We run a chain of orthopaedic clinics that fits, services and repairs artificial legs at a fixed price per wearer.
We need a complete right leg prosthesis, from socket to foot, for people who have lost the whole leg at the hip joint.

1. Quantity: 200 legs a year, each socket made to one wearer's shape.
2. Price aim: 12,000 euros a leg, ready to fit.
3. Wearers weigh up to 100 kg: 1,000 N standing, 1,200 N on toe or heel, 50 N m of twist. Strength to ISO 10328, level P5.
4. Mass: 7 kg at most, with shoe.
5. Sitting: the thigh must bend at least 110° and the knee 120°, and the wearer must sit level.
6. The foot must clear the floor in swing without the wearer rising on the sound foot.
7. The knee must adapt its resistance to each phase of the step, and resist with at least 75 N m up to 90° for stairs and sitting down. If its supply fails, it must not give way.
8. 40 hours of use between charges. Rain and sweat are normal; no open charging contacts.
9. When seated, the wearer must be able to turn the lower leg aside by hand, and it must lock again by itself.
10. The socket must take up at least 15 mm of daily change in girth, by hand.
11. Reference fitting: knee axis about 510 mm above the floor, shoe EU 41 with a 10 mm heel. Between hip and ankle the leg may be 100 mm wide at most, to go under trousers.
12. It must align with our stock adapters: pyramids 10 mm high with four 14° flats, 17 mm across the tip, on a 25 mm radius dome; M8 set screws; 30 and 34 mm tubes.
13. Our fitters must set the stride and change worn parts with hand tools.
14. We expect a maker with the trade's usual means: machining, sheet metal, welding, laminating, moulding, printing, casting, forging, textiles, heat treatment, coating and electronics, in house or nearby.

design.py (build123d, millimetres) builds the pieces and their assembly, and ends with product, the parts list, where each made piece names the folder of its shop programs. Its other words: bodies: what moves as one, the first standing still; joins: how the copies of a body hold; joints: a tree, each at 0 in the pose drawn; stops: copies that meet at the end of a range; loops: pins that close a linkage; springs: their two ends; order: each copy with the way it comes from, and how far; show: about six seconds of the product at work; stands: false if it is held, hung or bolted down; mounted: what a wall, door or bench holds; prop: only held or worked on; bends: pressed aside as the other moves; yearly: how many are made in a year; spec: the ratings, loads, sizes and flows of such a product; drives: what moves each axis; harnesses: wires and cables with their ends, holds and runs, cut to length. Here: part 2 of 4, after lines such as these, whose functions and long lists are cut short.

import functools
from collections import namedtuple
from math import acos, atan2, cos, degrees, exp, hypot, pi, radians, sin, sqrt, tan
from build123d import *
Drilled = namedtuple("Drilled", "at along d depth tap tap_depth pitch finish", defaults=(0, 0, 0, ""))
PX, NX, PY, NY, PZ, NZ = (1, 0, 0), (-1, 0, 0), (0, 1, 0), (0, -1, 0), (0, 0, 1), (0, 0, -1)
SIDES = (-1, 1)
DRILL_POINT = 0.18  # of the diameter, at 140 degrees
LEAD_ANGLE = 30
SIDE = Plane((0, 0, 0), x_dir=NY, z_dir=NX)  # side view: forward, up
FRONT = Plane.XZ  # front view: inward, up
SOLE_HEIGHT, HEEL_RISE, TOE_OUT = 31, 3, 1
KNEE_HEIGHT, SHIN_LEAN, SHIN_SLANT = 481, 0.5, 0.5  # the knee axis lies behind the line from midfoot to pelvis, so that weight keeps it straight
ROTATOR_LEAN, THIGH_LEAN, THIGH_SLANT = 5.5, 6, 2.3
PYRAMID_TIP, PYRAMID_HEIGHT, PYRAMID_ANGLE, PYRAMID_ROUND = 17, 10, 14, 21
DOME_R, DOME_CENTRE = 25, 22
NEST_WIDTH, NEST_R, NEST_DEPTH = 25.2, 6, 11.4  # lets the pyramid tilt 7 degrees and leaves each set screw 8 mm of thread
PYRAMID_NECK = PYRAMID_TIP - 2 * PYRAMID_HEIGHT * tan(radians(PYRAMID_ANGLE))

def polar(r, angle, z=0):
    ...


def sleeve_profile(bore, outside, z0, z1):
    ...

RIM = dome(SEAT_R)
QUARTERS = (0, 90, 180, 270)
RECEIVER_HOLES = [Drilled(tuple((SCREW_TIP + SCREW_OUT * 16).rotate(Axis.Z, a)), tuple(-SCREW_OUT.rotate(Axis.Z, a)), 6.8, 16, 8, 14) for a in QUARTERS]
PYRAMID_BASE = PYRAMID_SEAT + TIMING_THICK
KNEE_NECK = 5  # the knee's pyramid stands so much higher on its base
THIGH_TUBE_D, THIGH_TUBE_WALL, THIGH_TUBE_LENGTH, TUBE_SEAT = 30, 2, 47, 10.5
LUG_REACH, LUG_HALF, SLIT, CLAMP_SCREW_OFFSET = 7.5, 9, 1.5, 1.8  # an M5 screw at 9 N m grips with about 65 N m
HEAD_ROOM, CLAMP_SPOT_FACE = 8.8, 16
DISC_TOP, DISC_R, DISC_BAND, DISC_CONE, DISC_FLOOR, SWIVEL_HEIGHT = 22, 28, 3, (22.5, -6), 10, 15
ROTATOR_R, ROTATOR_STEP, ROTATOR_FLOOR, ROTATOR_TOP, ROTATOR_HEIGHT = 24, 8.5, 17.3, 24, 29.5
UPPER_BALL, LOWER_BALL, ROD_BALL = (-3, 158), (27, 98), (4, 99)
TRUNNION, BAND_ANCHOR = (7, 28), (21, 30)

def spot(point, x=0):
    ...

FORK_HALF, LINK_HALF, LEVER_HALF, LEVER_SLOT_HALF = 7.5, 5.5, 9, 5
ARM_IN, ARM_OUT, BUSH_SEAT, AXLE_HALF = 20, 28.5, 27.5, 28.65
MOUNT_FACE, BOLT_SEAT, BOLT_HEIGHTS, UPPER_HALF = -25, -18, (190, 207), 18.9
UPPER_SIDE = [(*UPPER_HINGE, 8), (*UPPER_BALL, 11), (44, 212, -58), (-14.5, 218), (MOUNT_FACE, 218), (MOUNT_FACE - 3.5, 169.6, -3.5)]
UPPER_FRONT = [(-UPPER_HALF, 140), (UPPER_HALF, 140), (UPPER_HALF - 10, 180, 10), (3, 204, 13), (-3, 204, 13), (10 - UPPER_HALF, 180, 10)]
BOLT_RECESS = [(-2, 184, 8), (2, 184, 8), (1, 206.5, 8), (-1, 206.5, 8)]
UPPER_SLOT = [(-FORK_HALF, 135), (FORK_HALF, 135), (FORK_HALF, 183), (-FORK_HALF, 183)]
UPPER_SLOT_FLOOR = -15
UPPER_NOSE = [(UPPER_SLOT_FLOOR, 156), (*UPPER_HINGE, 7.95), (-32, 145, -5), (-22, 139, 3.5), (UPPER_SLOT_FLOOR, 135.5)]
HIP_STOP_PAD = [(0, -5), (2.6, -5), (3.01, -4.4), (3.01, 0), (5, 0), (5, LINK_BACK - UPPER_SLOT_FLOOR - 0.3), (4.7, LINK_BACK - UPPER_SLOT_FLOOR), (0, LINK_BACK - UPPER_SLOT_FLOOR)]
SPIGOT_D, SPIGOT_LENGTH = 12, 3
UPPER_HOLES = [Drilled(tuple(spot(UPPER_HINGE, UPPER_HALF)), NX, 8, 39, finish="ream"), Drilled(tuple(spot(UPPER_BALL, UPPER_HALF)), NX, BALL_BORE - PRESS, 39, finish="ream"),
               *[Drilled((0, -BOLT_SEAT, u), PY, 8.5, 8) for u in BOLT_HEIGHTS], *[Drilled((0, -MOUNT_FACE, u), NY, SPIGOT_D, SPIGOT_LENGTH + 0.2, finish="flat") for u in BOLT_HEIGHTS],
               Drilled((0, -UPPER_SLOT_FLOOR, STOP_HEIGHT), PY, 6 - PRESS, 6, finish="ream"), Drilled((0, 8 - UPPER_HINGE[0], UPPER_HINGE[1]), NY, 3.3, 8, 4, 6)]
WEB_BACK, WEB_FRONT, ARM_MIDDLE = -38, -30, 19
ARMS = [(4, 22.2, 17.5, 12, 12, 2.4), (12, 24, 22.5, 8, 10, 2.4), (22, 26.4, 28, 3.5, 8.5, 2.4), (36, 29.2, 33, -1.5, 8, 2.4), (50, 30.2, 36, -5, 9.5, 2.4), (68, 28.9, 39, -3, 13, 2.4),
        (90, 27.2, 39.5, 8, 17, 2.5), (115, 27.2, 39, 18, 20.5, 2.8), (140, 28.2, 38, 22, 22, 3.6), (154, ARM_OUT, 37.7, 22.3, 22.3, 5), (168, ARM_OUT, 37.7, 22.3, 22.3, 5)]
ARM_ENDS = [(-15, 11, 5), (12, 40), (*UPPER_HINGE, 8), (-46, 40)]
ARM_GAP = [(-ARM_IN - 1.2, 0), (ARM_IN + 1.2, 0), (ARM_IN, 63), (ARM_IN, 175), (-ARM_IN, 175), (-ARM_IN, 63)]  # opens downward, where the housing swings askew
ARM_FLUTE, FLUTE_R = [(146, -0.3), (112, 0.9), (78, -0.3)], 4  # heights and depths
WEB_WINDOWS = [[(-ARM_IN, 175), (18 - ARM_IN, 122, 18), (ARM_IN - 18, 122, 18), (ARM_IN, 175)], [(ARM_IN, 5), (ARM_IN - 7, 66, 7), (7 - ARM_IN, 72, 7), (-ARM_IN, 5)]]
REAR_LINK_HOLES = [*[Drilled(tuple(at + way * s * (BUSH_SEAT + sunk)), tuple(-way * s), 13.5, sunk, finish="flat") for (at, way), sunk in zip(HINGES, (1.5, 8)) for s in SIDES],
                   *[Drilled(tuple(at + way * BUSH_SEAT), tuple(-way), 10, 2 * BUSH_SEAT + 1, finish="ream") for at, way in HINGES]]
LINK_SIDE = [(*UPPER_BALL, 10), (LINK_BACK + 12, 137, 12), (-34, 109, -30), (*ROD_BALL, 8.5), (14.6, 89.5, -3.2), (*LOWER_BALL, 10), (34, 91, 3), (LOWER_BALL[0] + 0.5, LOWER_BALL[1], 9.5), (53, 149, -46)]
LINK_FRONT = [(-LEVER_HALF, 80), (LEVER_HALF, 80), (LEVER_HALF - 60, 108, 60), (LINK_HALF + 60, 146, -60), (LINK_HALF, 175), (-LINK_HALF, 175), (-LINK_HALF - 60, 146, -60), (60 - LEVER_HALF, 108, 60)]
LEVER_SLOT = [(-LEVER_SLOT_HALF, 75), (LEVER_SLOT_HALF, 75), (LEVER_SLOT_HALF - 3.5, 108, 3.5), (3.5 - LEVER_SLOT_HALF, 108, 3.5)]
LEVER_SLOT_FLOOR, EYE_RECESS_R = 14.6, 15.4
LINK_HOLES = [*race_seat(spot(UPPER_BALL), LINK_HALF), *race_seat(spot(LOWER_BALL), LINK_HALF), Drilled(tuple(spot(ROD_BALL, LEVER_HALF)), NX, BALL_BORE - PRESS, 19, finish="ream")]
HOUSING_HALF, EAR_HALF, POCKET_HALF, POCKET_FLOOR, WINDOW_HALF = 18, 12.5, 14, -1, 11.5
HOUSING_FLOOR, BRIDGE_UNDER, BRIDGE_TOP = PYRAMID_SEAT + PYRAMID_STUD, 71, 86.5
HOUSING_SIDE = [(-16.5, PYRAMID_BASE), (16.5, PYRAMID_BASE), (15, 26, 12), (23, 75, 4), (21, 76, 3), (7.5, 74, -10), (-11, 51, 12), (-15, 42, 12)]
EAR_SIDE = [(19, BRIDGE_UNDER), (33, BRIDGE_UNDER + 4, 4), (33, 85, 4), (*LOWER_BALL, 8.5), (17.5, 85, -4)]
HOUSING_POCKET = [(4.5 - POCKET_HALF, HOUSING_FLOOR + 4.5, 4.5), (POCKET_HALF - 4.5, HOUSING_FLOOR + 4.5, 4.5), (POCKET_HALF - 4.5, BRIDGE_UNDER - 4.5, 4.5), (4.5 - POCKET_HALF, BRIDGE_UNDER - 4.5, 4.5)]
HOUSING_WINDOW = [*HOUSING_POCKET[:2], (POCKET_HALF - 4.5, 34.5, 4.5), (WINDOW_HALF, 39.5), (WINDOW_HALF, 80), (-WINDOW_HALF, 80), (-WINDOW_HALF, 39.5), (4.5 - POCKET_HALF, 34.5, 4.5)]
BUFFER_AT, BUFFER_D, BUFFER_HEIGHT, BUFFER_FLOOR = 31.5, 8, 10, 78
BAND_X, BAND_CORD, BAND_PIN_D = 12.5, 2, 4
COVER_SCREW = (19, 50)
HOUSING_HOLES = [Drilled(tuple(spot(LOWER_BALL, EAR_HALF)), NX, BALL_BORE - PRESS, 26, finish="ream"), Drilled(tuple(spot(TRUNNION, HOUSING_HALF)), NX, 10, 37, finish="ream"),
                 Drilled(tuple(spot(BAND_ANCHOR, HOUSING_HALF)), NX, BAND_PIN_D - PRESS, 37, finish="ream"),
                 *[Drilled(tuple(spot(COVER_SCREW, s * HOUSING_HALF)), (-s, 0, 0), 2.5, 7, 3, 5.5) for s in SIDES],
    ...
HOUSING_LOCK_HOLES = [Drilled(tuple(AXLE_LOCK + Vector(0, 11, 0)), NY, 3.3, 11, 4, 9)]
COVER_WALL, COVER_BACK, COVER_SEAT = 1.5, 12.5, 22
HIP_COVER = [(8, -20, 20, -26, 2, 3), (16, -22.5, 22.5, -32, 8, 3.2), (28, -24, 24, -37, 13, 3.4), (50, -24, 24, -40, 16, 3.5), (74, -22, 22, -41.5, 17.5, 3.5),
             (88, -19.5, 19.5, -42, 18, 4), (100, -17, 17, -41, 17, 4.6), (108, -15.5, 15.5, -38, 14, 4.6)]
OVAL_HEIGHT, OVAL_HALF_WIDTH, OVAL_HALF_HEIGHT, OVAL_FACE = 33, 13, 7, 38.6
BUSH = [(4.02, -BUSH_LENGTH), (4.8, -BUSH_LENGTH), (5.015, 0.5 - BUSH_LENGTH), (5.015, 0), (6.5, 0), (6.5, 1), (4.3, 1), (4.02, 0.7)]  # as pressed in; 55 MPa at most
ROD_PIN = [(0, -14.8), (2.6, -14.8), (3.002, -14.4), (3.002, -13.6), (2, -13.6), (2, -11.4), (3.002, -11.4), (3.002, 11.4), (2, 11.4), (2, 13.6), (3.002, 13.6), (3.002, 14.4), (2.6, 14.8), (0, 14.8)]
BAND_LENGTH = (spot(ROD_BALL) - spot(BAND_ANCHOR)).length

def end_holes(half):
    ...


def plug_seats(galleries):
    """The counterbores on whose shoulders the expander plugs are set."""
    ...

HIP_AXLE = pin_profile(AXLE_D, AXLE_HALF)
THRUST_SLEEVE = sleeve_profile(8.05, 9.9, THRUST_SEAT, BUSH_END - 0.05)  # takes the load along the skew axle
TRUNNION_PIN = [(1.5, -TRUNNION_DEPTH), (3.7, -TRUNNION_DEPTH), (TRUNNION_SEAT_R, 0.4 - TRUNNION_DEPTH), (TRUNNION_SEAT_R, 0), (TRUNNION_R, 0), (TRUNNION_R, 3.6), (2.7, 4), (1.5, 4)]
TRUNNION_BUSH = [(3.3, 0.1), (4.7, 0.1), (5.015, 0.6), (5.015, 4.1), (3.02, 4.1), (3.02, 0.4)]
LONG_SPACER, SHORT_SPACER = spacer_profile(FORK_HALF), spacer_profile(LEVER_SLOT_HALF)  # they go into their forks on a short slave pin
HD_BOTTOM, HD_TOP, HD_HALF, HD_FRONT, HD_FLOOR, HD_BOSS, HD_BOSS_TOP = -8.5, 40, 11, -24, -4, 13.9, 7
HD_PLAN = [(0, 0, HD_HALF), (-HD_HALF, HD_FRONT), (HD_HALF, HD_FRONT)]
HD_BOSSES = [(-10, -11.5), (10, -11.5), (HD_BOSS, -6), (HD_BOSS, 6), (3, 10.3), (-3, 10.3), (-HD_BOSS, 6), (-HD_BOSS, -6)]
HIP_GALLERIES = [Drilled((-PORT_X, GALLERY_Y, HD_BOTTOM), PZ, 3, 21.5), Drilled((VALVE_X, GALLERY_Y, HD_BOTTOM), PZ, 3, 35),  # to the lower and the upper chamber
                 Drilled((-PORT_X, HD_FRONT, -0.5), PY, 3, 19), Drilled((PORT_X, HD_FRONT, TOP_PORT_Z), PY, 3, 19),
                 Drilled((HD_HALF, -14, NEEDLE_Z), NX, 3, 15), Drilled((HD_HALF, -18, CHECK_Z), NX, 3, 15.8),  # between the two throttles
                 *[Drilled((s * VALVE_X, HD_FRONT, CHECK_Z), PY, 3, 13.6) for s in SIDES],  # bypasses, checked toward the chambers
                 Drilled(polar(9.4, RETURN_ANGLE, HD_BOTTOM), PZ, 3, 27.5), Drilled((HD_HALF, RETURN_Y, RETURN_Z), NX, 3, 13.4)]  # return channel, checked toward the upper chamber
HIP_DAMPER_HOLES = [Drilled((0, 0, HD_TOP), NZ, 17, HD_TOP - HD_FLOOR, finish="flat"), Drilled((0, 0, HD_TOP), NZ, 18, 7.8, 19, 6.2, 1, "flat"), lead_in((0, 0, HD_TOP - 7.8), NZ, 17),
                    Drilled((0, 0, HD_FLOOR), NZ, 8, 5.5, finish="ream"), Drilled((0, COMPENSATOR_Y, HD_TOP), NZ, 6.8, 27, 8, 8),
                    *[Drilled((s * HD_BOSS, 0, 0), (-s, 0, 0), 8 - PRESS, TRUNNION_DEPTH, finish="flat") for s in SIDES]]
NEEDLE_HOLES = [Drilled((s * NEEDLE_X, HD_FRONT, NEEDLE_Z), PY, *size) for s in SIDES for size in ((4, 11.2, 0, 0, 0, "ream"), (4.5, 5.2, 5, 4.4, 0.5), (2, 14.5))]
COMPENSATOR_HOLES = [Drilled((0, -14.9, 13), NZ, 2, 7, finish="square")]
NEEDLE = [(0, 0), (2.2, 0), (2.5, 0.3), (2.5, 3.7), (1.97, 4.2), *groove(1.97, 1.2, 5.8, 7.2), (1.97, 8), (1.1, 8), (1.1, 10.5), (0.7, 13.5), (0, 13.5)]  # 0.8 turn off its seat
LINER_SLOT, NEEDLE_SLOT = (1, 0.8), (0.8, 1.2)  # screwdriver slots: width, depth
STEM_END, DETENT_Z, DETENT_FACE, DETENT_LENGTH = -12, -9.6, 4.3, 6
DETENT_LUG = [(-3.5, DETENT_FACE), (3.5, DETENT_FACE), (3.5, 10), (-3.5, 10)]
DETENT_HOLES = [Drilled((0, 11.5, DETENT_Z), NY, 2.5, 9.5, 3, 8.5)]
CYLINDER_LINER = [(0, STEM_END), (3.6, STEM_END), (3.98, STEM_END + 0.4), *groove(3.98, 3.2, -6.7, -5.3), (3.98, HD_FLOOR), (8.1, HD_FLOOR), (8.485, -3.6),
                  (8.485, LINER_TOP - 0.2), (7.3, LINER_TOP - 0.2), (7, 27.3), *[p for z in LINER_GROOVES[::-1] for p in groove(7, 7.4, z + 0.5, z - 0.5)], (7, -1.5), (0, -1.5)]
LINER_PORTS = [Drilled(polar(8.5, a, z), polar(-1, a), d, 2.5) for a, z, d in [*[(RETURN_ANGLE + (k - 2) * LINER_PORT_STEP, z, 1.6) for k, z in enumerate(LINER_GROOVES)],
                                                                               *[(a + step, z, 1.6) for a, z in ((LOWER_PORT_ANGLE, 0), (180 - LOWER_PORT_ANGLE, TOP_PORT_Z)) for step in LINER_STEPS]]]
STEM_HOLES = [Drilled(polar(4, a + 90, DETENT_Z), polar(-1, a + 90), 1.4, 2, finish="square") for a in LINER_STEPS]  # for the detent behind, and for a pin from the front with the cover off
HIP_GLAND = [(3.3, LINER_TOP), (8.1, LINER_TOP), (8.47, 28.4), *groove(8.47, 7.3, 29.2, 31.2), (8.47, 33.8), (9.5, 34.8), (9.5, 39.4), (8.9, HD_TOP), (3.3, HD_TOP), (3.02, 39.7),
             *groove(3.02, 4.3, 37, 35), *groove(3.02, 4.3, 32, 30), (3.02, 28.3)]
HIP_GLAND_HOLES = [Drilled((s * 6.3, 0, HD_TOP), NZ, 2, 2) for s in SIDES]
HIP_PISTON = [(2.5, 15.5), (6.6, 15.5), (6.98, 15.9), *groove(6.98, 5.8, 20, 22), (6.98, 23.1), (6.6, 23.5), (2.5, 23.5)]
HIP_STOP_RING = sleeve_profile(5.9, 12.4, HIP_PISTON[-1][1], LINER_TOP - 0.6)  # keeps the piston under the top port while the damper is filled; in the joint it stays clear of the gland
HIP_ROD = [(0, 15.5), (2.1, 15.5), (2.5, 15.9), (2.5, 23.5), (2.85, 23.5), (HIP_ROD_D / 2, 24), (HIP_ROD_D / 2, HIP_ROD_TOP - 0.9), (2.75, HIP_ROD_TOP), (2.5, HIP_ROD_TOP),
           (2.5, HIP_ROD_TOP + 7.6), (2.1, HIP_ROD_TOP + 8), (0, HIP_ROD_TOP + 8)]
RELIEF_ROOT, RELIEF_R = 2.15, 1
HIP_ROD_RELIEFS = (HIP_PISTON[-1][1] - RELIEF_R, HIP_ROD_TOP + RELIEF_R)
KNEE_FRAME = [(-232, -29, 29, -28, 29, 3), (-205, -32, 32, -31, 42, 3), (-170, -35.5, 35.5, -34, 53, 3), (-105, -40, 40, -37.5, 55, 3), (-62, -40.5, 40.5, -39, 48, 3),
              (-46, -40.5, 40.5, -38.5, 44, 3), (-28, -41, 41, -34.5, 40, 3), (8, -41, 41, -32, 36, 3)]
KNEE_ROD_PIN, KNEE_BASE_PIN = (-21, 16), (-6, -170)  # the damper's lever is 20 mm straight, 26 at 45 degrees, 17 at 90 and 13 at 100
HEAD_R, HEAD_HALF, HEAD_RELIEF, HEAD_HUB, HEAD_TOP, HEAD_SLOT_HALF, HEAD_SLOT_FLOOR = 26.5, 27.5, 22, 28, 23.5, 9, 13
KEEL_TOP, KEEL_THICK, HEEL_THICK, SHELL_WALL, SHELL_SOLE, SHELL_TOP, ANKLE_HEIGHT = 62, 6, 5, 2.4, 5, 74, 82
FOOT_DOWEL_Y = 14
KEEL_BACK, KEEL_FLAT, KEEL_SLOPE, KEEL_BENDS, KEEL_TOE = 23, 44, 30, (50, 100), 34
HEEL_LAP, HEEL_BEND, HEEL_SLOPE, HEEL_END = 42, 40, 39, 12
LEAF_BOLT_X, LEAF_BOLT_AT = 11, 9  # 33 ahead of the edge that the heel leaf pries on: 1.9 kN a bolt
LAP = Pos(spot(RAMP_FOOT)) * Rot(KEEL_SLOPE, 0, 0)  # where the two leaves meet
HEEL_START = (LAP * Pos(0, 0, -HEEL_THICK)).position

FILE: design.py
HEEL_RAMP = (HEEL_START.Z + HEEL_LAP * sin(radians(KEEL_SLOPE)) + HEEL_BEND * (cos(radians(HEEL_SLOPE)) - cos(radians(KEEL_SLOPE)))
             - (HEEL_BEND + HEEL_THICK) * (1 - cos(radians(HEEL_SLOPE))) - SHELL_SOLE) / sin(radians(HEEL_SLOPE))
HEEL_RUN = [HEEL_LAP, (HEEL_BEND, -KEEL_SLOPE - HEEL_SLOPE), HEEL_RAMP, (HEEL_BEND, HEEL_SLOPE), HEEL_END]
LEAF_BOLTS = [LAP * Pos(s * LEAF_BOLT_X, LEAF_BOLT_AT, KEEL_THICK) for s in SIDES]
KEEL_HOLES = [Drilled((0, 0, KEEL_TOP), NZ, 10.5, 9), Drilled((0, FOOT_DOWEL_Y, KEEL_TOP), NZ, 4.1, 9), *[Drilled(tuple(b.position), tuple(-b.z_axis.direction), 6.6, 9) for b in LEAF_BOLTS]]
HEEL_HOLES = [Drilled(tuple((b * Pos(0, 0, -KEEL_THICK)).position), tuple(-b.z_axis.direction), 6.6, 8) for b in LEAF_BOLTS]
ARCH_AT, ARCH_SPREAD = 0.25, 0.4  # in half lengths behind the middle
FOOT_SHELL = [(0, -36, 36, -188, 54, 2.6, 0.1, 0.1), (8, -38, 38, -194, 57, 2.6, 0.11, 0.1), (17, -38, 38, -192, 59, 2.6, 0.12, 0.08), (26, -37, 37, -175, 59, 2.6, 0.12, 0.05),
              (35, -35.5, 35.5, -145, 58, 2.6, 0.1, 0.02), (46, -34, 34, -112, 56, 2.6, 0.06), (60, -32, 32, -80, 52, 2.8, 0.02), (78, -30, 30, -50, 47, 2.8, 0)]
SOCK = [(SHELL_TOP, -30.5, 30.5, -55, 48, 2.8), (96, -29, 29, -36, 38, 2.3), (125, -28, 28, -28, 29, 2), (150, -25, 25, -25, 25, 2), (172, -25, 25, -25, 25, 2)]
SOCK_RIBS, SOCK_FURROW = 32, [(31, 112), (31, 173), (24.3, 173), (24.3, 149), (27.3, 125)]
TRAINER = [(-37, -50, 49, -187, 67, 2.7, 0.07, 0.22), (-22, -54, 53, -196, 72, 2.7, 0.06, 0.2), (-6, -51, 53, -201, 69, 2.7, 0.12, 0.16), (12, -48, 50, -201, 66, 2.6, 0.18, 0.11),
           (26, -47, 46, -191, 66, 2.6, 0.16, 0.05), (36, -47, 44, -166, 65, 2.5, 0.12, 0.02), (48, -48, 42, -130, 63, 2.4, 0.08), (62, -47, 42, -100, 61, 2.4, 0.06), (78, -43, 41, -77, 58, 2.5, 0.06),
           (100, -37, 38, -60, 57, 2.7, 0.08)]
TRAINER_WALL, COLLAR_PAD, SOLE_PROUD, OUTSOLE = 3, 5.5, 1, 5
TRAINER_COLLAR = [(-90, -40), (240, -40), (240, 92), (46, 80, 12), (-2, 98, -32), (-52, 74, 12), (-90, 86)]
COLLAR_LINING = [(-90, 56), (34, 56), (34, 86), (-2, 110, -35), (-50, 79, 12), (-90, 91)]
TONGUE = [(38, -45, 42, -152, 63, 2.5, 0.11), (48, -46, 40, -125, 61, 2.4, 0.08), (62, -45, 40, -96, 59, 2.4, 0.06), (78, -41, 39, -74, 56, 2.5, 0.06), (100, -38, 39, -58, 50, 2.6, 0.06),
          (118, -38, 39, -52, 44, 2.6, 0.04), (138, -38, 39, -51, 40, 2.6, 0.04)]
THROAT = [(-6, 54, 9), (6, 54, 9), (27, 92.2), (27, 105), (-27, 105), (-27, 92.2)]
TONGUE_OUTLINE, TONGUE_THICK = [*THROAT[:3], (20, 102, 9.5), (2, 108, 25), (-2, 108, 25), (-20, 102, 9.5), THROAT[-1]], 4
TONGUE_LOOP = [(-6, 94), (6, 94), (6, 136), (-6, 136)]
LACING = Plane((0, -128, 48), x_dir=PX, z_dir=Vector(PZ).rotate(Axis.X, 50))  # across and up the instep
LACE_HOLES, LACE_WIDTH, LACE_THICK = [(20, 3), (23, 19), (25, 35), (28, 50), (31, 64), (34, 78)], 5, 2
EYELETS = [(31, 14), (35, 48), (38, 72)]
TOE_CAP = [(-28, -20), (60, -20), (60, -2), (34, 8, 8), (3, 8, 8)]
# The sole's lines, as (forward, up) from the floor
TREAD = [(-90, -35), (240, -35), (240, 27), (122, 240, -240), (80, 30, -30), (48, -46, 51), (16, 30, -30), (-45, 50, -50), (-90, 12)]
SOLE_SEAM = [(-90, -20), (240, -20), (240, 23), (175, 74, -50), (125, 4, 30), (75, 82, -50), (-35, -3, 60), (-90, 57)]
HEEL_UNIT, HEEL_RIBS = [(-90, -20), (92, -20), (92, 4), (30, 40, -16), (8, 70), (-90, 70)], (13, 19, 27)

# ---- Socket, in the product's frame
SOCKET = [(854, -16, 70, -22, 78, 2.6), (872, -26, 112, -38, 104, 2.6), (905, -32, 172, -52, 123, 2.6), (950, -37, 255, -80, 134, 2.6), (1000, -42, 297, -96, 138, 2.5),
          (1035, -45, 308, -99, 138, 2.4), (1065, -47, 305, -98, 137, 2.4), (1095, -48, 288, -96, 135, 2.4), (1125, -44, 286, -94, 133, 2.4), (1165, -34, 290, -94, 133, 2.4)]
SOCKET_BOSS = [(849, -21, 43, -55, 66, 4), (900, -25, 48, -65, 66, 4), (945, -29, 58, -61, 60, 3.2), (1010, -22, 56, -52, 50, 2.6)]
BOSS_RELIEF = [(MOUNT_FACE - 10, 165), (MOUNT_FACE + 1, 165), (MOUNT_FACE + 1, 173.5)]  # clears the rear link at full flexion
SOCKET_WALL, LAP_DEPTH, LAP_GAP, LINER_GAP, LINER_WALL = 4.5, 2.7, 0.2, 0.1, 2
RIM_HEIGHT, RIM_SLOPE, RIM_FALL, LINER_PROUD, SOCKET_MIDDLE = 1115, 5, 2, 15, 20
RIM_LAP_FROM, RIM_LAP_UNDER = 176, 1080  # along the rim the shell runs on under the wing, as the flap does below it
SHELL_FRONT = [(-80, 840), (64, 840), (84, 920, -20), (98, 976, 10), (116, 1036, -8), (167, 1063, 8), (175, RIM_LAP_UNDER), (204, RIM_LAP_UNDER), (204, 1200), (-80, 1200)]
BACK_EDGE = 168
SHELL_BACK = [(-80, 840), (64, 840), (190, 866, -120), (BACK_EDGE - 10, 994, 10), (BACK_EDGE, 1200), (-80, 1200)]
# The straps can draw the wing 20 mm further in before it meets the shell, or the flap the end of its rebate.
WING_CORNER, WING_ARCH = (268, 1059, 42), [(-SOCKET_MIDDLE, 800), (-SOCKET_MIDDLE, 938, 100)]  # the arch over the sound hip blunts the edge
WING_FRONT = [(143, 988, 8), WING_CORNER, (340, 1110), (340, 1200), (196, 1200), (186, 1042, -10), (137, 1009, 8)]
WING_BACK = [(BACK_EDGE + 0.3, 998), WING_CORNER, (340, 1110), (340, 1200), (BACK_EDGE + 0.3, 1200)]
LINER_FRONT = [(-80, 840), (66, 840), (146, 905, -80), (*WING_CORNER[:2], WING_CORNER[2] - 1), (339, 1110), (339, 1200), (-80, 1200)]
FLAP = [(66, 905, 4), (150, 925, -52), (246, 1013, 4), (210, 1024, -6), (198, 1072, 6), (102, 1072, 6), (86, 984, -10), (62, 932, 8)]
SHELL_REBATE = [(58, 890), (226, 970), (226, RIM_LAP_UNDER - 0.5), (93, RIM_LAP_UNDER - 0.5), (93, 982), (50, 936)]
WING_REBATE = [(120, 920), (272, 990), (272, 1023), (226, 1023), (226, 1130), (120, 1130)]
BACK_LAP = [(133, 1014, 8), (184, 1016, 8), (204, 1052, 20), (184, 1090, 8), (133, 1090, 8)]  # here the wing lies on the shell with its full wall
LAP_SCREWS, LAP_SEAT = [(141, 1052), (157, 1020), (157, 1084)], 4.2
WINDOW_AT, WINDOW_SIZE, WINDOW_R = (28, 1052), 56, 15
LINER_SCREW_AT, SLEEVE_D = (50, 1099), 5
LAMINATION_THICK, LAMINATION_WIDTH, LAMINATION_UPRIGHT, LAMINATION_SEAT, LAMINATION_BEND = 6, 46, 37, 76, 9
LAMINATION_FACE, LAMINATION_TOP = MOUNT_FACE - 4, 220.5
# The bolts clamp through steel sleeves, whose spigots key the hip to the plate
SLEEVE_FLANGE_D, SLEEVE_GRIP, SPIGOT_R = 15.5, MOUNT_FACE - LAMINATION_FACE, SPIGOT_D / 2 - 0.015
BOLT_SLEEVE = [(4.15, -SPIGOT_LENGTH), (5.6, -SPIGOT_LENGTH), (SPIGOT_R, 0.4 - SPIGOT_LENGTH), (SPIGOT_R, 0), (SLEEVE_FLANGE_D / 2, 0), (SLEEVE_FLANGE_D / 2, SLEEVE_GRIP), (SPIGOT_R, SLEEVE_GRIP),
               (SPIGOT_R, SLEEVE_GRIP + SPIGOT_LENGTH - 0.4), (5.6, SLEEVE_GRIP + SPIGOT_LENGTH), (4.15, SLEEVE_GRIP + SPIGOT_LENGTH)]
LAMINATION_ANGLE = 90 - SHIN_LEAN - ROTATOR_LEAN - THIGH_LEAN
LAMINATION_RUN = [LAMINATION_UPRIGHT, (LAMINATION_BEND, LAMINATION_ANGLE), LAMINATION_SEAT]
PLATE_SEAT = Pos(0, LAMINATION_THICK + LAMINATION_BEND - LAMINATION_FACE, LAMINATION_TOP - LAMINATION_UPRIGHT) * Rot(LAMINATION_ANGLE - 90, 0, 0) * Pos(0, 0, -LAMINATION_BEND)
LAMINATION_HOLES = [*[Drilled((0, -LAMINATION_FACE, u), PY, 8.5, 7) for u in BOLT_HEIGHTS],
                    *[Drilled((0, -LAMINATION_FACE, u), PY, SPIGOT_D + 0.1, SPIGOT_LENGTH + 0.2, finish="square") for u in BOLT_HEIGHTS]]
LAMINATION_KEY_HOLES = [Drilled(tuple((PLATE_SEAT * Pos(x, y, 0)).position), tuple(-PLATE_SEAT.z_axis.direction), 9, 7) for x in (-13.5, 0, 13.5) for y in (38, 52, 66)]

# ---- Straps and buckles: x along the strap toward its free end, z outward
STRAP_WIDTH, STRAP_THICK, STRAP_Z, STRAP_FLAT, STRAP_CURVE = 22, 2, 3.1, 25, 350
STRAP_ANCHOR, STRAP_SHORT, STRAP_LONG = 98, 110, 160
TOOTH_PITCH, TOOTH_HEIGHT, TOOTH_LENGTH, PAWL_TIP, TEETH = 4.5, 1.2, 3.6, 15.5, range(-18, 30)
BASE_FLOOR, BASE_IN, BASE_OUT, LEVER_IN, LEVER_OUT, BUCKLE_SCREWS = 3, 11.4, 13.6, 13.9, 16.8, (-11, 11)
LEVER_PIVOT, PAWL_PIVOT, PAWL_HALF, PAWL_SWING = (-17, 15), (3, 10.4), 7, 16
LEVER_SWING, LEVER_LIFT, LEVER_LIFT_ANGLE = 50, 2.6, 30  # a stroke draws in one tooth; on the way back the lever rides up its slot
LEVER_SPRING_SEAT, PAWL_SPRING_SEAT = Vector(-18.3, 0, 9.8), Vector(-0.5, 0, 15)  # the spring's line stays 4.6 or more under the lever's pivot, and 5.4 over the pawl's
RIVET_GRIP = 34


def swung(points, pivot, angle):
    return [tuple(Vector(pivot) + (Vector(p) - Vector(pivot)).rotate(Axis.Z, angle))[:2] for p in points]


BASE_SIDE = [(-25, 0), (19, 0), (19, BASE_FLOOR), (11, BASE_FLOOR), (*PAWL_PIVOT, 4), (-1.1, PAWL_PIVOT[1]), (-9, PAWL_PIVOT[1] + 3, -3), (*LEVER_PIVOT, 3.6), (-21, BASE_FLOOR), (-25, BASE_FLOOR)]
LEVER_TOOTH = [(-22.6, 7), (-21.5, 9.6)]  # its driving flank stands upright in mid stroke
STOP_FLANK = swung(LEVER_TOOTH, LEVER_PIVOT, LEVER_SWING)
LEVER_STOP = [(STOP_FLANK[0][0], 0), (-8, 0), (-11, STOP_FLANK[1][1]), *STOP_FLANK[::-1]]  # a lug on each side of the base, which the lever's cheeks meet
PAWL_EAR = swung([(-5.3, PAWL_PIVOT[1]), (-1.6, PAWL_PIVOT[1]), (-1.6, PAWL_PIVOT[1] + 2.2), (-5.3, PAWL_PIVOT[1] + 2.2)], PAWL_PIVOT, -PAWL_SWING)  # comes down on the base's wall
LEVER_SIDE = [(-19, 15, 5), (-23.2, 7.5), *LEVER_TOOTH, (-19, 9.4), (-15, 10.2), (-11, 11.95), (9, 11.95), (22, 8), (32, 9.5, 1.5), (14, 13, 4)]
LEVER_CHEEK = [(-20.5, 14.4, 5.5), (-25, 7.8), *LEVER_TOOTH, (-16, 11)]
LEVER_PLAN = [(-27, -LEVER_OUT), (8, 8 - LEVER_OUT, 8), (25, 0, 7.5), (8, LEVER_OUT - 8, 8), (-27, LEVER_OUT)]
LEVER_WINDOW = [(-12.5, -PAWL_HALF - 0.5), (-7, -PAWL_HALF - 0.5), (-7, -LEVER_IN), (8.5, -LEVER_IN), (14, -4.5, 4), (14, 4.5, 4), (8.5, LEVER_IN), (-7, LEVER_IN), (-7, PAWL_HALF + 0.5), (-12.5, PAWL_HALF + 0.5)]
PAWL_SIDE = [(-2, 9), (*PAWL_PIVOT, 3.6), (PAWL_TIP - 3, 6.8), (PAWL_TIP - 0.9, 5.3), (PAWL_TIP, 5.3), (PAWL_TIP + 0.2, 7.6), (11, 11), (4, 15.5, 3), (-6.5, 19.8, 1.2), (-2.4, 17.9)]
BUCKLE_SPOTS = [((150, -101, 1069), 7, 192), ((159, -100.5, 1006), -1, 24)]  # centre, turn about the body, slope


# ---- Frames
def facing(at, way):
    return Plane(Vector(at), z_dir=Vector(way)).location


def aimed(a, b):
    """At side-view point a, with z toward b."""
    return Pos(spot(a)) * Rot(degrees(atan2(b[0] - a[0], b[1] - a[1])), 0, 0)


def tilted(centre, lean, slant):
    return Pos(0, 0, centre) * Rot(lean, slant, 0) * Pos(0, 0, -centre)


SOLE = Pos(0, 0, SOLE_HEIGHT) * Rot(HEEL_RISE, 0, 0)
LEG = SOLE * tilted(ANKLE_HEIGHT - DOME_CENTRE, SHIN_LEAN - HEEL_RISE, SHIN_SLANT)
FOOT = SOLE * Rot(0, 0, -TOE_OUT)
ANKLE = FOOT * Pos(0, 0, ANKLE_HEIGHT)
SHIN = LEG * Rot(0, 0, -TOE_OUT) * Pos(0, 0, ANKLE_HEIGHT)
KNEE = LEG * Pos(0, 0, KNEE_HEIGHT)
KNEE_DAMPER = KNEE * aimed(KNEE_BASE_PIN, KNEE_ROD_PIN)
KNEE_PYRAMID = KNEE * Pos(0, 0, HEAD_TOP + PYRAMID_BASE + KNEE_NECK)
ROTATOR = KNEE_PYRAMID * tilted(-DOME_CENTRE, ROTATOR_LEAN, -SHIN_SLANT)
TABLE = ROTATOR * Pos(0, 0, ROTATOR_HEIGHT)
THIGH = TABLE * tilted(-DOME_CENTRE, THIGH_LEAN, THIGH_SLANT)
THIGH_TOP = THIGH * Pos(0, 0, THIGH_TUBE_LENGTH + 2 * TUBE_SEAT)
DISC = THIGH_TOP * tilted(DOME_CENTRE, 0, THIGH_SLANT)
SWIVEL = DISC * Pos(0, 0, DISC_TOP + SWIVEL_HEIGHT)
HIP = SWIVEL * tilted(DOME_CENTRE, 0, -2 * THIGH_SLANT)
HIP_DAMPER = HIP * aimed(TRUNNION, ROD_BALL)
HIP_NUTS = [HIP * Plane((0, LAMINATION_THICK - LAMINATION_FACE, u), x_dir=PX, z_dir=PY).location for u in BOLT_HEIGHTS]
SPRING_LINE = facing(LEVER_SPRING_SEAT, PAWL_SPRING_SEAT - LEVER_SPRING_SEAT)
BUCKLES = [Pos(at) * Rot(0, 0, turn) * Rot(90, 0, slope) for at, turn, slope in BUCKLE_SPOTS]


def on_strap(x):
    """The place on a strap's underside, x along it from the buckle."""
    flat = max(-STRAP_FLAT, min(STRAP_FLAT, x))
    return Pos(flat, 0, STRAP_Z - STRAP_CURVE) * Rot(0, degrees((x - flat) / STRAP_CURVE), 0) * Pos(0, 0, STRAP_CURVE)


# ---- Features
def contour(plane, items):
    """A sketch whose outline runs like a belt round corners and circles."""
    items = [(Vector(p[0], p[1]), p[2] if len(p) > 2 else 0) for p in items]
    normals = [atan2((b - a).Y, (b - a).X) - acos((r - q) / (b - a).length) for (a, r), (b, q) in zip(items, items[1:] + items[:1])]
    with BuildSketch(plane) as sketch:
        with BuildLine():
            for k, (centre, r) in enumerate(items):
                on = lambda c, radius, angle: c + Vector(cos(angle), sin(angle)) * radius
                way = 1 if r > 0 else -1
                turn = way * ((way * (normals[k] - normals[k - 1])) % (2 * pi))
                if r:
                    ThreePointArc(*[on(centre, r, normals[k - 1] + turn * t) for t in (0, 0.5, 1)])
                Line(on(centre, r, normals[k]), on(*items[(k + 1) % len(items)], normals[k]))
        make_face()
    return sketch.sketch


def slab(plane, items, start, end, mode=Mode.ADD):
    """Extrudes a contour from one offset of its plane to another."""
    return extrude(contour(plane.offset(start), items), end - start, dir=plane.z_dir, mode=mode)


def block(x0, x1, y0, y1, z0, z1, mode=Mode.ADD):
    return slab(Plane.XY, [(x0, y0), (x1, y0), (x1, y1), (x0, y1)], z0, z1, mode)


def turned(profile, at=Location(), mode=Mode.ADD):
    with BuildSketch(Plane(at * Rot(90, 0, 0))) as sketch:
        with BuildLine():
            for a, b in zip(profile, profile[1:] + profile[:1]):
                RadiusArc(a[:2], b[:2], b[2]) if len(b) > 2 else Line(a[:2], b)
        make_face()
    return revolve(sketch.sketch, at.z_axis, mode=mode)


def rod(d, z0, z1, at=Location(), mode=Mode.ADD):
    return turned(sleeve_profile(0, d, z0, z1), at, mode)


def drill(holes):
    for h in holes:
        point = DRILL_POINT * h.d if h.finish in ("", "ream") else 0
        taper = h.depth * tan(radians(LEAD_ANGLE)) if h.finish == "cone" else 0
        turned([(0, 0), (h.d / 2, 0), (h.d / 2 - taper, h.depth), (0, h.depth + point)], facing(h.at, h.along), Mode.SUBTRACT)
        if h.tap:
            rod(h.tap, 0, h.tap_depth, facing(h.at, h.along), Mode.SUBTRACT)


def saw_path(centre, floor, span, saw):
    return Edge.make_three_point_arc(*[Vector(centre) + Vector(polar(floor + saw / 2, a)) for a in (span[0], sum(span) / 2, span[1])])


def saw_cut(plane, centre, floor, span, saw, width):
    """The groove that a slitting saw leaves on its way round an arc of the floor's radius."""
    with BuildSketch(plane) as sketch:
        SlotArc(saw_path(centre, floor, span, saw), saw)
    extrude(sketch.sketch, width / 2, both=True, mode=Mode.SUBTRACT)


def pyramid_flats():
    for a in QUARTERS:
        slab(FRONT.rotated((0, 0, a)), [(PYRAMID_NECK / 2, 0), (14, 0), (14, PYRAMID_HEIGHT), (PYRAMID_TIP / 2, PYRAMID_HEIGHT)], -14, 14, Mode.SUBTRACT)


def pyramid_nest():
    with BuildSketch(Plane.XY.offset(RIM)) as nest:
        RectangleRounded(NEST_WIDTH, NEST_WIDTH, NEST_R)
    extrude(nest.sketch, NEST_DEPTH - RIM, mode=Mode.SUBTRACT)
    drill(RECEIVER_HOLES)


def collar_plan(r):
    reach = r + LUG_REACH
    root = sqrt((r + 4.6) ** 2 - (LUG_HALF + 4.5) ** 2)
    return [(0, 0, r), (root, -LUG_HALF - 4.5, -4.5), (reach - 2, 2 - LUG_HALF, 2), (reach - 2, LUG_HALF - 2, 2), (root, LUG_HALF + 4.5, -4.5)]


def collar_holes(r, z, spot_face=HEAD_ROOM):
    """The seat for the screw's head, which grows away from the tube, its clearance hole and its thread."""
    x, seat = r + CLAMP_SCREW_OFFSET, 2 - LUG_HALF
    return [Drilled((x + (spot_face - HEAD_ROOM) / 2, seat - 7, z), PY, spot_face, 7, finish="square"), Drilled((x, seat, z), PY, 5.3, -seat - 0.6), Drilled((x, 0, z), PY, 4.2, 12.5, 5, 11)]


def collar_outline(r, z0, z1):
    waste = contour(Plane.XY.offset(z0), [(-40, -40), (40, -40), (40, 40), (-40, 40)]) - contour(Plane.XY.offset(z0), collar_plan(r))
    extrude(waste, z1 - z0, dir=PZ, mode=Mode.SUBTRACT)


def clamp_collar(r, z0, z1, floor, spot_face=HEAD_ROOM):
    """Cuts a turned flange down to a slit collar with its lug and screw hole."""
    collar_outline(r, z0, z1)
    block(floor, 40, -SLIT / 2, SLIT / 2, z0, z1, Mode.SUBTRACT)
    block(floor, 40, -40, 40, z0 - SLIT / 2, z0 + SLIT / 2, Mode.SUBTRACT)  # frees the two jaws
    drill(collar_holes(r, (z0 + z1) / 2, spot_face))


def row_at(rows, z):
    """A loft's row at any height, on curves through the given rows that never overshoot them."""
    rows = [(*r, 0, 0)[:8] for r in rows]
    rates = [[(v - u) / (b[0] - a[0]) for u, v in zip(a, b)] for a, b in zip(rows, rows[1:])]
    slopes = [rates[0], *([2 * p * q / (p + q) if p * q > 0 else 0 for p, q in zip(a, b)] for a, b in zip(rates, rates[1:])), rates[-1]]
    k = min(sum(r[0] <= z for r in rows[1:]), len(rates) - 1)
    h = rows[k + 1][0] - rows[k][0]
    t = (z - rows[k][0]) / h
    return [(1 + 2 * t) * (1 - t) ** 2 * a + t * (1 - t) ** 2 * h * p + t * t * (3 - 2 * t) * b + t * t * (t - 1) * h * q for a, b, p, q in zip(rows[k], rows[k + 1], slopes[k], slopes[k + 1])]


def body(rows, wall=0, open_back=False, count=14):
    """A smooth solid through the rows, or the room that lies one wall inside it; with open_back, its sides run straight out behind."""
    wires = []
    for k in range(count):
        z, *edges, n, egg, waist = row_at(rows, rows[0][0] + (rows[-1][0] - rows[0][0]) * k / (count - 1))
        slopes = [(b - a) / 4 for a, b in zip(row_at(rows, z - 2)[1:5], row_at(rows, z + 2)[1:5])]
        x0, x1, y0, y1 = [e + way * wall * hypot(1, s) for e, s, way in zip(edges, slopes, (1, -1, 1, -1))]
        widest = 0 if rows is KNEE_FRAME else (y0 + y1) / 2
        points = []
        for step in range(28):
            c, s = -sin(step * pi / 14), cos(step * pi / 14)
            r = (abs(c) ** n + abs(s) ** n) ** (-1 / n)
            width = (1 - egg * r * s) * (1 - waist * exp(-(((r * s - ARCH_AT) / ARCH_SPREAD) ** 2)))
            points.append(Vector((x0 + x1) / 2 + (x1 - x0) / 2 * r * c * width, widest + r * s * (y1 - widest if s > 0 else widest - y0), z))
        if open_back:
            corners = [points[21], Vector(points[21].X, 90, z), Vector(points[7].X, 90, z), points[7]]
            front = Edge.make_spline(points[7:22], [Vector(0, points[8].Y, 0), Vector(0, -points[8].Y, 0)], parameters=list(range(15)), scale=False)
            wires.append(Wire([front, *[Edge.make_line(a, b) for a, b in zip(corners, corners[1:])]]))
        else:
            wires.append(Wire([Edge.make_spline(points, periodic=True, parameters=list(range(29)))]))
    return Solid.make_loft(wires)


def leaf(plane, start, heading, run, thick, width):
    """Extrudes a strip of even thickness along its run of straights and bends."""
    here = Pos(*start) * Rot(0, 0, heading)
    across = lambda place: [(place * Pos(0, t)).position for t in (0, thick)]
    with BuildSketch(plane) as sketch:
        with BuildLine():
            Line(*across(here))
            for part in run:
                if isinstance(part, tuple):
                    centre = part[0] + thick if part[1] > 0 else -part[0]
                    places = [here * Pos(0, centre) * Rot(0, 0, part[1] * t) * Pos(0, -centre) for t in (0, 0.5, 1)]
                else:
                    places = [here, here * Pos(part, 0)]
                for points in zip(*map(across, places)):
                    ThreePointArc(*points) if len(points) == 3 else Line(*points)
                here = places[-1]
            Line(*across(here))
        make_face()
    return extrude(sketch.sketch, width / 2, both=True)


def lathe_piece(profile, holes=()):
    with BuildPart() as piece:
        turned(profile)
        drill(holes)
    return piece.part


# ---- Socket pieces
@functools.cache
def socket_form(wall=0):
    return body(SOCKET, wall)


@functools.cache
def wall_place(x, z, side):
    """On the socket's outside, in front (-1) or behind (1)."""
    point, normal = socket_form().find_intersection_points(Axis((x, 300 * side, z), (0, -side, 0)))[0]
    return facing(point, normal)


def liner_screw_places():
    return [wall_place(*LINER_SCREW_AT, -1), *[wall_place(*at, 1) for at in LAP_SCREWS]]


def rim_plane(above=0):
    return Plane(Pos(0, 0, RIM_HEIGHT + above) * Rot(RIM_SLOPE, RIM_FALL, 0))


def trim_zone(front, back):
    with BuildPart() as zone:
        slab(FRONT, front, -SOCKET_MIDDLE, 160)
        slab(FRONT, back, -160, -SOCKET_MIDDLE)
    return zone.part


def strap_pads(buckle, other):
    slab(Plane(buckle), [(-18, -10, 4), (15, -10, 4), (15, 10, 4), (-18, 10, 4)], -12, 0)
    rod(16, -14, -0.1, other * on_strap(-STRAP_ANCHOR))


def strap_insert_holes(buckle, other):
    for x in BUCKLE_SCREWS:
        rod(4, -16, 0, buckle * Pos(x, 0, 0), Mode.SUBTRACT)
    rod(6, -16, 0, other * on_strap(-STRAP_ANCHOR), Mode.SUBTRACT)


def rebate(outline):
    with BuildPart() as zone:
        slab(FRONT, outline, 0, 160)
        add(socket_form(LAP_DEPTH), mode=Mode.INTERSECT)
    return zone.part


def rim_lap_waste():
    with BuildPart() as zone:
        block(RIM_LAP_FROM, 215, -120, -60, RIM_LAP_UNDER - 5, 1130)
        add(socket_form(LAP_DEPTH + LAP_GAP), mode=Mode.SUBTRACT)
    return zone.part


def back_lap():
    with BuildPart(mode=Mode.PRIVATE) as shell_room:
        block(0, BACK_EDGE + 0.3, 50, 170, 960, 1120)
        add(socket_form(-LINER_GAP), mode=Mode.INTERSECT)
    with BuildPart() as lap:
        slab(FRONT, BACK_LAP, -160, -60)
        add(socket_form(-SOCKET_WALL), mode=Mode.INTERSECT)
        add(socket_form(LAP_DEPTH), mode=Mode.SUBTRACT)
        add(shell_room.part, mode=Mode.SUBTRACT)
    return lap.part


def plate_pocket(play, under, ahead):
    """The room over the lamination plate's seat, down to under it, and behind its upright, up to ahead above its top."""
    r = LAMINATION_BEND + under
    rear = [(PLATE_SEAT * Pos(0, LAMINATION_SEAT + play, z)).position for z in (-under, 70)]
    centre = (LAMINATION_FACE - LAMINATION_THICK - LAMINATION_BEND, LAMINATION_TOP - LAMINATION_UPRIGHT)
    outline = [(*centre, r), (centre[0] + r, LAMINATION_TOP + ahead), (centre[0] - 20, LAMINATION_TOP + ahead + 12), (-rear[1].Y, rear[1].Z), (-rear[0].Y, rear[0].Z)]
    with BuildPart() as zone:
        slab(Plane(HIP * SIDE.location), outline, -LAMINATION_WIDTH / 2 - min(play, 0.3), LAMINATION_WIDTH / 2 + min(play, 0.3))
    return zone.part


def make_socket_shell():
    with BuildPart() as piece:
        add(socket_form())
        add(body(SOCKET_BOSS, count=8))
        slab(Plane(HIP * FRONT.location), [(-45, 160), (45, 160), (45, 245), (25, 262), (-45, 262)], MOUNT_FACE, 0, Mode.SUBTRACT)
        slab(Plane(HIP * SIDE.location), BOSS_RELIEF, -45, 45, Mode.SUBTRACT)
        strap_pads(*BUCKLES)
        add(socket_form(SOCKET_WALL).split(Plane.XY.offset(SOCKET[0][0] + 8)), mode=Mode.SUBTRACT)
        split(bisect_by=rim_plane(), keep=Keep.BOTTOM)
        add(trim_zone(SHELL_FRONT, SHELL_BACK), mode=Mode.INTERSECT)
        with BuildSketch(FRONT):
            with Locations(WINDOW_AT):
                RectangleRounded(WINDOW_SIZE, WINDOW_SIZE, WINDOW_R, rotation=5)
        extrude(amount=120, mode=Mode.SUBTRACT)
        add(rebate(SHELL_REBATE), mode=Mode.SUBTRACT)
        add(rim_lap_waste(), mode=Mode.SUBTRACT)
        add(plate_pocket(5, LAMINATION_THICK, 9), mode=Mode.SUBTRACT)
        slab(Plane(HIP * FRONT.location), [(0, u, SLEEVE_FLANGE_D / 2 + 0.6) for u in BOLT_HEIGHTS], MOUNT_FACE - 5, MOUNT_FACE + 1, Mode.SUBTRACT)
        strap_insert_holes(*BUCKLES)
        for place in liner_screw_places():
            rod(SLEEVE_D + 0.2, -9, 2, place, Mode.SUBTRACT)
    return piece.part


def make_socket_wing():
    with BuildPart() as piece:
        add(socket_form())
        strap_pads(*BUCKLES[::-1])
        add(socket_form(SOCKET_WALL), mode=Mode.SUBTRACT)
        split(bisect_by=rim_plane(), keep=Keep.BOTTOM)
        add(trim_zone(WING_FRONT, WING_BACK), mode=Mode.INTERSECT)
        slab(SIDE, WING_ARCH, -340, -WING_CORNER[0], Mode.SUBTRACT)
        add(rebate(WING_REBATE), mode=Mode.SUBTRACT)
        add(back_lap())
        for place in liner_screw_places()[1:]:
            turned([(0, -1), (2.25, -1), (2.25, LAP_SEAT), (4.5, LAP_SEAT), (4.5, 8), (0, 8)], place, Mode.SUBTRACT)
        strap_insert_holes(*BUCKLES[::-1])
    return piece.part


def liner_form(depth):
    return socket_form(SOCKET_WALL + LINER_GAP + depth).split(Plane.XY.offset(SOCKET[0][0] + 8 + depth))


def make_socket_liner():
    with BuildPart() as piece:
        add(liner_form(0))
        add(liner_form(LINER_WALL), mode=Mode.SUBTRACT)
        split(bisect_by=rim_plane(LINER_PROUD), keep=Keep.BOTTOM)
        slab(FRONT, LINER_FRONT, -160, 160, Mode.INTERSECT)
        for place in liner_screw_places():
            rod(SLEEVE_D + 0.2, -9, 2, place, Mode.SUBTRACT)
    return piece.part


def make_front_flap():
    with BuildPart() as piece:
        add(socket_form(LAP_DEPTH + LAP_GAP))
        slab(FRONT, FLAP, 0, 160, Mode.INTERSECT)
        add(socket_form(SOCKET_WALL), mode=Mode.SUBTRACT)
    return piece.part


def make_lamination_plate():
    with BuildPart() as piece:
        leaf(Plane.YZ, (-LAMINATION_FACE, LAMINATION_TOP), -90, LAMINATION_RUN, LAMINATION_THICK, LAMINATION_WIDTH)
        drill(LAMINATION_HOLES + LAMINATION_KEY_HOLES)
    return piece.part


def make_seat_filler():
    with BuildPart() as piece:
        add(plate_pocket(0, -0.1, -1))
        add(socket_form(SOCKET_WALL).split(Plane.XY.offset(SOCKET[0][0] + 8)), mode=Mode.SUBTRACT)
        split(bisect_by=Plane(HIP * Pos(0, 0, LAMINATION_TOP - 1)), keep=Keep.BOTTOM)
        for nut in HIP_NUTS:
            slab(Plane(nut), [polar(7.65, a)[:2] for a in range(0, 360, 60)], 0, 7, Mode.SUBTRACT)
            rod(8.6, 0, 8.6, nut, Mode.SUBTRACT)
    return piece.part


def make_bolt_sleeve():
    return lathe_piece(BOLT_SLEEVE)


def make_strap():
    side = lambda x, z: tuple((on_strap(x) * Pos(0, 0, z)).position)[::2]
    with BuildPart() as piece:
        with BuildSketch(FRONT):
            with BuildLine():
                for z in (0, STRAP_THICK):
                    ThreePointArc(side(-STRAP_SHORT, z), side(-2 * STRAP_FLAT, z), side(-STRAP_FLAT, z))
                    Line(side(-STRAP_FLAT, z), side(STRAP_FLAT, z))
                    ThreePointArc(side(STRAP_FLAT, z), side(2 * STRAP_FLAT, z), side(STRAP_LONG, z))
                for x in (-STRAP_SHORT, STRAP_LONG):
                    Line(side(x, 0), side(x, STRAP_THICK))
            make_face()
            for x in [PAWL_TIP + k * TOOTH_PITCH for k in TEETH]:
                top = STRAP_THICK + TOOTH_HEIGHT
                Polygon(side(x, 1), side(x + TOOTH_LENGTH, 1), side(x + TOOTH_LENGTH, STRAP_THICK - 0.1), side(x + 1.2, top), side(x + 0.4, top), side(x, STRAP_THICK - 0.1), align=None)
        extrude(amount=STRAP_WIDTH, both=True)
        ends = side(-STRAP_SHORT, 0)[0] + 9.1, side(STRAP_LONG, 0)[0] - 9.1
        y = STRAP_WIDTH / 2 - 9
        slab(Plane.XY, [(ends[0], -y, 9), (ends[1], -y, 9), (ends[1], y, 9), (ends[0], y, 9)], -40, 10, Mode.INTERSECT)
        rod(5.4, -1, 4, on_strap(-STRAP_ANCHOR), Mode.SUBTRACT)
    return piece.part


def buckle_pivot(pivot):
    return facing((pivot[0], 0, pivot[1]), PY)


def make_buckle_base():
    with BuildPart() as piece:
        slab(FRONT, BASE_SIDE, -BASE_OUT, BASE_OUT)
        slab(FRONT, LEVER_STOP, -LEVER_OUT, LEVER_OUT)
        block(-30, 30, -BASE_IN, BASE_IN, BASE_FLOOR, 30, Mode.SUBTRACT)
        for pivot in (LEVER_PIVOT, PAWL_PIVOT):
            rod(3.1, -20, 20, buckle_pivot(pivot), Mode.SUBTRACT)
        with Locations(*[(x, 0, BASE_FLOOR) for x in BUCKLE_SCREWS]):
            CounterSinkHole(1.7, 3.36, counter_sink_angle=90)
    return piece.part


def make_buckle_lever():
    with BuildPart() as piece:
        slab(FRONT, LEVER_SIDE, -20, 20)
        for s in SIDES:
            slab(FRONT, LEVER_CHEEK, *sorted((LEVER_IN * s, 20 * s)))
        slab(Plane.XY, LEVER_PLAN, 0, 25, Mode.INTERSECT)
        slab(Plane.XY, LEVER_WINDOW, 0, 25, Mode.SUBTRACT)
        for s in SIDES:
            block(-30, -11, s * (BASE_IN - 0.3), s * LEVER_IN, 0, 25, Mode.SUBTRACT)
        with BuildSketch(FRONT):
            SlotCenterPoint(Vector(LEVER_PIVOT) - Vector(polar(LEVER_LIFT / 2, LEVER_LIFT_ANGLE)), LEVER_PIVOT, 3.3)
        extrude(amount=20, both=True, mode=Mode.SUBTRACT)
        slab(Plane(SPRING_LINE), [(-3, -3), (3, -3), (3, 3), (-3, 3)], 0, 9, Mode.SUBTRACT)
        block(LEVER_PIVOT[0] - 1, -12, -3, 3, 11, LEVER_PIVOT[1], Mode.SUBTRACT)
        turned([(0, -1.5), (2.5, -1.5), (2.5, 0), (1.7, 0), (0.8, 2.5), (0, 2.5)], SPRING_LINE)
        rod(3.5, 0, 25, Pos(27, 0, 0), Mode.SUBTRACT)
    return piece.part


def make_buckle_pawl():
    with BuildPart() as piece:
        slab(FRONT, PAWL_SIDE, -PAWL_HALF, PAWL_HALF)
        rod(6, 0.3 - BASE_IN, BASE_IN - 0.3, buckle_pivot(PAWL_PIVOT))
        for s in SIDES:
            slab(FRONT, PAWL_EAR, *sorted((3.2 * s, BASE_OUT * s)))
        rod(3.3, -20, 20, buckle_pivot(PAWL_PIVOT), Mode.SUBTRACT)
        rod(5.3, 0, 4, facing(PAWL_SPRING_SEAT, LEVER_SPRING_SEAT - PAWL_SPRING_SEAT), Mode.SUBTRACT)
    return piece.part


# ---- Hip pieces
def side_edges(piece, x):
    """The outlines of the flat faces that lie x to each side."""
    return [e for f in piece.faces().filter_by(Plane.YZ) if abs(abs(f.center().X) - x) < 0.01 for e in f.outer_wire().edges()]


def front_edges(piece):
    """Where the upper part's front meets its sides and top."""
    faces = [f for f in piece.faces() if abs(f.normal_at().X) < 1e-6 and f.normal_at().Y < -0.05]
    return [e for f in faces for e in f.edges() if not (e.geom_type == GeomType.LINE and abs(e.tangent_at().X) > 0.99 and e.center().Z < BOLT_HEIGHTS[1] + 9.9)]

def make_hip_upper_part(holes=UPPER_HOLES):
    with BuildPart() as piece:
        slab(SIDE, UPPER_SIDE, -25, 25)
        slab(FRONT, UPPER_FRONT, -50, 20, Mode.INTERSECT)
        fillet(front_edges(piece), 2)
        slab(FRONT, UPPER_SLOT, UPPER_SLOT_FLOOR, 20, Mode.SUBTRACT)
        slab(FRONT, BOLT_RECESS, BOLT_SEAT, 20, Mode.SUBTRACT)
        slab(SIDE, UPPER_NOSE, -FORK_HALF, FORK_HALF)
        drill(holes)
    return piece.part


def arm_rows(side):
    return [(z, *sorted((side * crest, side * (2 * ARM_MIDDLE - crest))), fronts[side > 0], back, n) for z, crest, back, *fronts, n in ARMS]


def flute_line(side):
    """The arc over an arm's crest on which its flute is centred."""
    rows = [(row_at(arm_rows(side), z), depth) for z, depth in ARM_FLUTE]
    return Edge.make_three_point_arc(*[(row[1 + (side > 0)] + side * (FLUTE_R - depth), (row[3] + row[4]) / 2, row[0]) for row, depth in rows])


def make_rear_link(holes=REAR_LINK_HOLES):
    with BuildPart(mode=Mode.PRIVATE) as web:
        block(-ARM_IN, ARM_IN, -WEB_FRONT, -WEB_BACK, 60, 120)
        for window in WEB_WINDOWS:
            slab(FRONT, window, -50, 0, Mode.SUBTRACT)
    with BuildPart() as piece:
        for s in SIDES:
            add(body(arm_rows(s)))
        slab(FRONT, ARM_GAP, -50, 20, Mode.SUBTRACT)
        slab(SIDE, ARM_ENDS, -40, 40, Mode.INTERSECT)
        add(web.part)
        for line in map(flute_line, SIDES):
            with BuildSketch(Plane(line @ 0, x_dir=Vector(PX).cross(line % 0), z_dir=line % 0)):
                Circle(FLUTE_R)
            sweep(path=line, mode=Mode.SUBTRACT)
        drill(holes)
    return piece.part


def make_front_link(holes=LINK_HOLES):
    with BuildPart() as piece:
        slab(SIDE, LINK_SIDE, -12, 12)
        slab(FRONT, LINK_FRONT, -30, 50, Mode.INTERSECT)
        fillet([e for f in piece.faces() if abs(f.normal_at().X) < 1e-6 for e in f.edges() if abs(e.tangent_at().X) < 0.9], 2)
        for s in SIDES:
            rod(2 * EYE_RECESS_R, LINK_HALF, 12, facing(spot(LOWER_BALL), (s, 0, 0)), Mode.SUBTRACT)
        slab(FRONT, LEVER_SLOT, -30, LEVER_SLOT_FLOOR, Mode.SUBTRACT)
        drill(holes)
    return piece.part


def make_hip_housing(holes=HOUSING_HOLES + HOUSING_LOCK_HOLES):
    with BuildPart() as piece:
        slab(SIDE, HOUSING_SIDE, -HOUSING_HALF, HOUSING_HALF)
        fillet(side_edges(piece, HOUSING_HALF), 2)
        slab(SIDE, EAR_SIDE, -EAR_HALF, EAR_HALF)
        slab(FRONT, HOUSING_POCKET, POCKET_FLOOR, 50, Mode.SUBTRACT)
        slab(FRONT, HOUSING_WINDOW, -40, POCKET_FLOOR, Mode.SUBTRACT)
        block(-FORK_HALF, FORK_HALF, -50, 0, BRIDGE_TOP, 120, Mode.SUBTRACT)
        drill(holes)
    return piece.part


def oval(shrink, start, end, mode=Mode.ADD):
    with BuildSketch(FRONT.offset(start)) as sketch:
        with Locations((0, OVAL_HEIGHT)):
            Ellipse(OVAL_HALF_WIDTH - shrink, OVAL_HALF_HEIGHT - shrink)
    extrude(sketch.sketch, end - start, mode=mode)


def make_hip_cover():
    with BuildPart(mode=Mode.PRIVATE) as room:
        add(body(HIP_COVER, COVER_WALL))
        for s in SIDES:
            rod(10, HOUSING_HALF, 30, facing(spot(COVER_SCREW), (s, 0, 0)), Mode.SUBTRACT)
        oval(-1.5, OVAL_FACE - 5, 50, Mode.SUBTRACT)
    with BuildPart() as piece:
        add(body(HIP_COVER))
        add(room.part, mode=Mode.SUBTRACT)
        split(bisect_by=FRONT.offset(COVER_BACK))
        slab(FRONT, [(-4.5, 89, 3), (4.5, 89, 3), (FORK_HALF, 120), (-FORK_HALF, 120)], 20, 50, Mode.SUBTRACT)
        oval(0, OVAL_FACE - 2.5, 50, Mode.SUBTRACT)
        oval(1.5, 25, 50, Mode.SUBTRACT)
        for s in SIDES:
            turned([(0, 10), (1.7, 10), (1.7, COVER_SEAT), (3.2, COVER_SEAT), (3.2, 30), (0, 30)], facing(spot(COVER_SCREW), (s, 0, 0)), Mode.SUBTRACT)
    return piece.part


def make_valve_plug():
    with BuildPart() as piece:
        oval(0.2, OVAL_FACE - 2.5, OVAL_FACE)
        chamfer(piece.edges().sort_by(Axis.Y)[0], 0.6)
        oval(1.5, OVAL_FACE - 5, OVAL_FACE - 2.5)
        oval(0.7, OVAL_FACE - 6.2, OVAL_FACE - 5)  # bead behind the cover
        chamfer(piece.edges().sort_by(Axis.Y)[-1], 0.7)
    return piece.part


def make_hip_axle():
    return lathe_piece(HIP_AXLE, end_holes(AXLE_HALF))


def make_bush():
    return lathe_piece(BUSH)


def make_long_spacer():
    return lathe_piece(LONG_SPACER)


def make_short_spacer():
    return lathe_piece(SHORT_SPACER)


def make_thrust_sleeve():
    return lathe_piece(THRUST_SLEEVE)


def make_trunnion_pin():
    return lathe_piece(TRUNNION_PIN)


def make_trunnion_bush():
    return lathe_piece(TRUNNION_BUSH)


def make_hip_stop_pad():
    return lathe_piece(HIP_STOP_PAD)


def make_hip_stop_ring():
    return lathe_piece(HIP_STOP_RING)


def make_rod_pin():
    return lathe_piece(ROD_PIN)


def make_band():
    r = (BAND_PIN_D + BAND_CORD) / 2
    with BuildPart() as piece:
        with BuildSketch(SIDE, mode=Mode.PRIVATE) as loop:
            SlotCenterPoint((0, BAND_LENGTH / 2), (0, 0), 2 * r)
        with BuildSketch(Plane.XY.offset(BAND_LENGTH / 2)):
            with Locations((0, r)):
                Circle(BAND_CORD / 2)
        sweep(path=loop.sketch.wire())
    return piece.part


def make_hip_buffer():
    return lathe_piece(sleeve_profile(0, BUFFER_D, 0, BUFFER_HEIGHT))


def make_hip_damper_body(holes=HIP_DAMPER_HOLES + COMPENSATOR_HOLES + NEEDLE_HOLES + HIP_GALLERIES + plug_seats(HIP_GALLERIES) + DETENT_HOLES):
    with BuildPart() as piece:
        slab(Plane.XY, HD_PLAN, HD_BOTTOM, HD_TOP)
        slab(Plane.XY, HD_BOSSES, HD_BOTTOM, HD_BOSS_TOP)
        slab(Plane.XY, DETENT_LUG, STEM_END, HD_BOTTOM)
        drill(holes)
    return piece.part


def make_cylinder_liner():
    with BuildPart() as piece:
        turned(CYLINDER_LINER)
        drill(LINER_PORTS + STEM_HOLES)
        block(-5, 5, -LINER_SLOT[0] / 2, LINER_SLOT[0] / 2, STEM_END, STEM_END + LINER_SLOT[1], Mode.SUBTRACT)
    return piece.part


def make_throttle_needle():
    with BuildPart() as piece:
        turned(NEEDLE)
        block(-3, 3, -NEEDLE_SLOT[0] / 2, NEEDLE_SLOT[0] / 2, 0, NEEDLE_SLOT[1], Mode.SUBTRACT)
    return piece.part


def make_hip_gland():
    return lathe_piece(HIP_GLAND, HIP_GLAND_HOLES)


def make_hip_piston():
    return lathe_piece(HIP_PISTON)


def make_hip_rod():
    with BuildPart() as piece:
        turned(HIP_ROD)
        with Locations(*[(0, 0, z) for z in HIP_ROD_RELIEFS]):
            Torus(RELIEF_ROOT + RELIEF_R, RELIEF_R - 0.01, mode=Mode.SUBTRACT)
    return piece.part
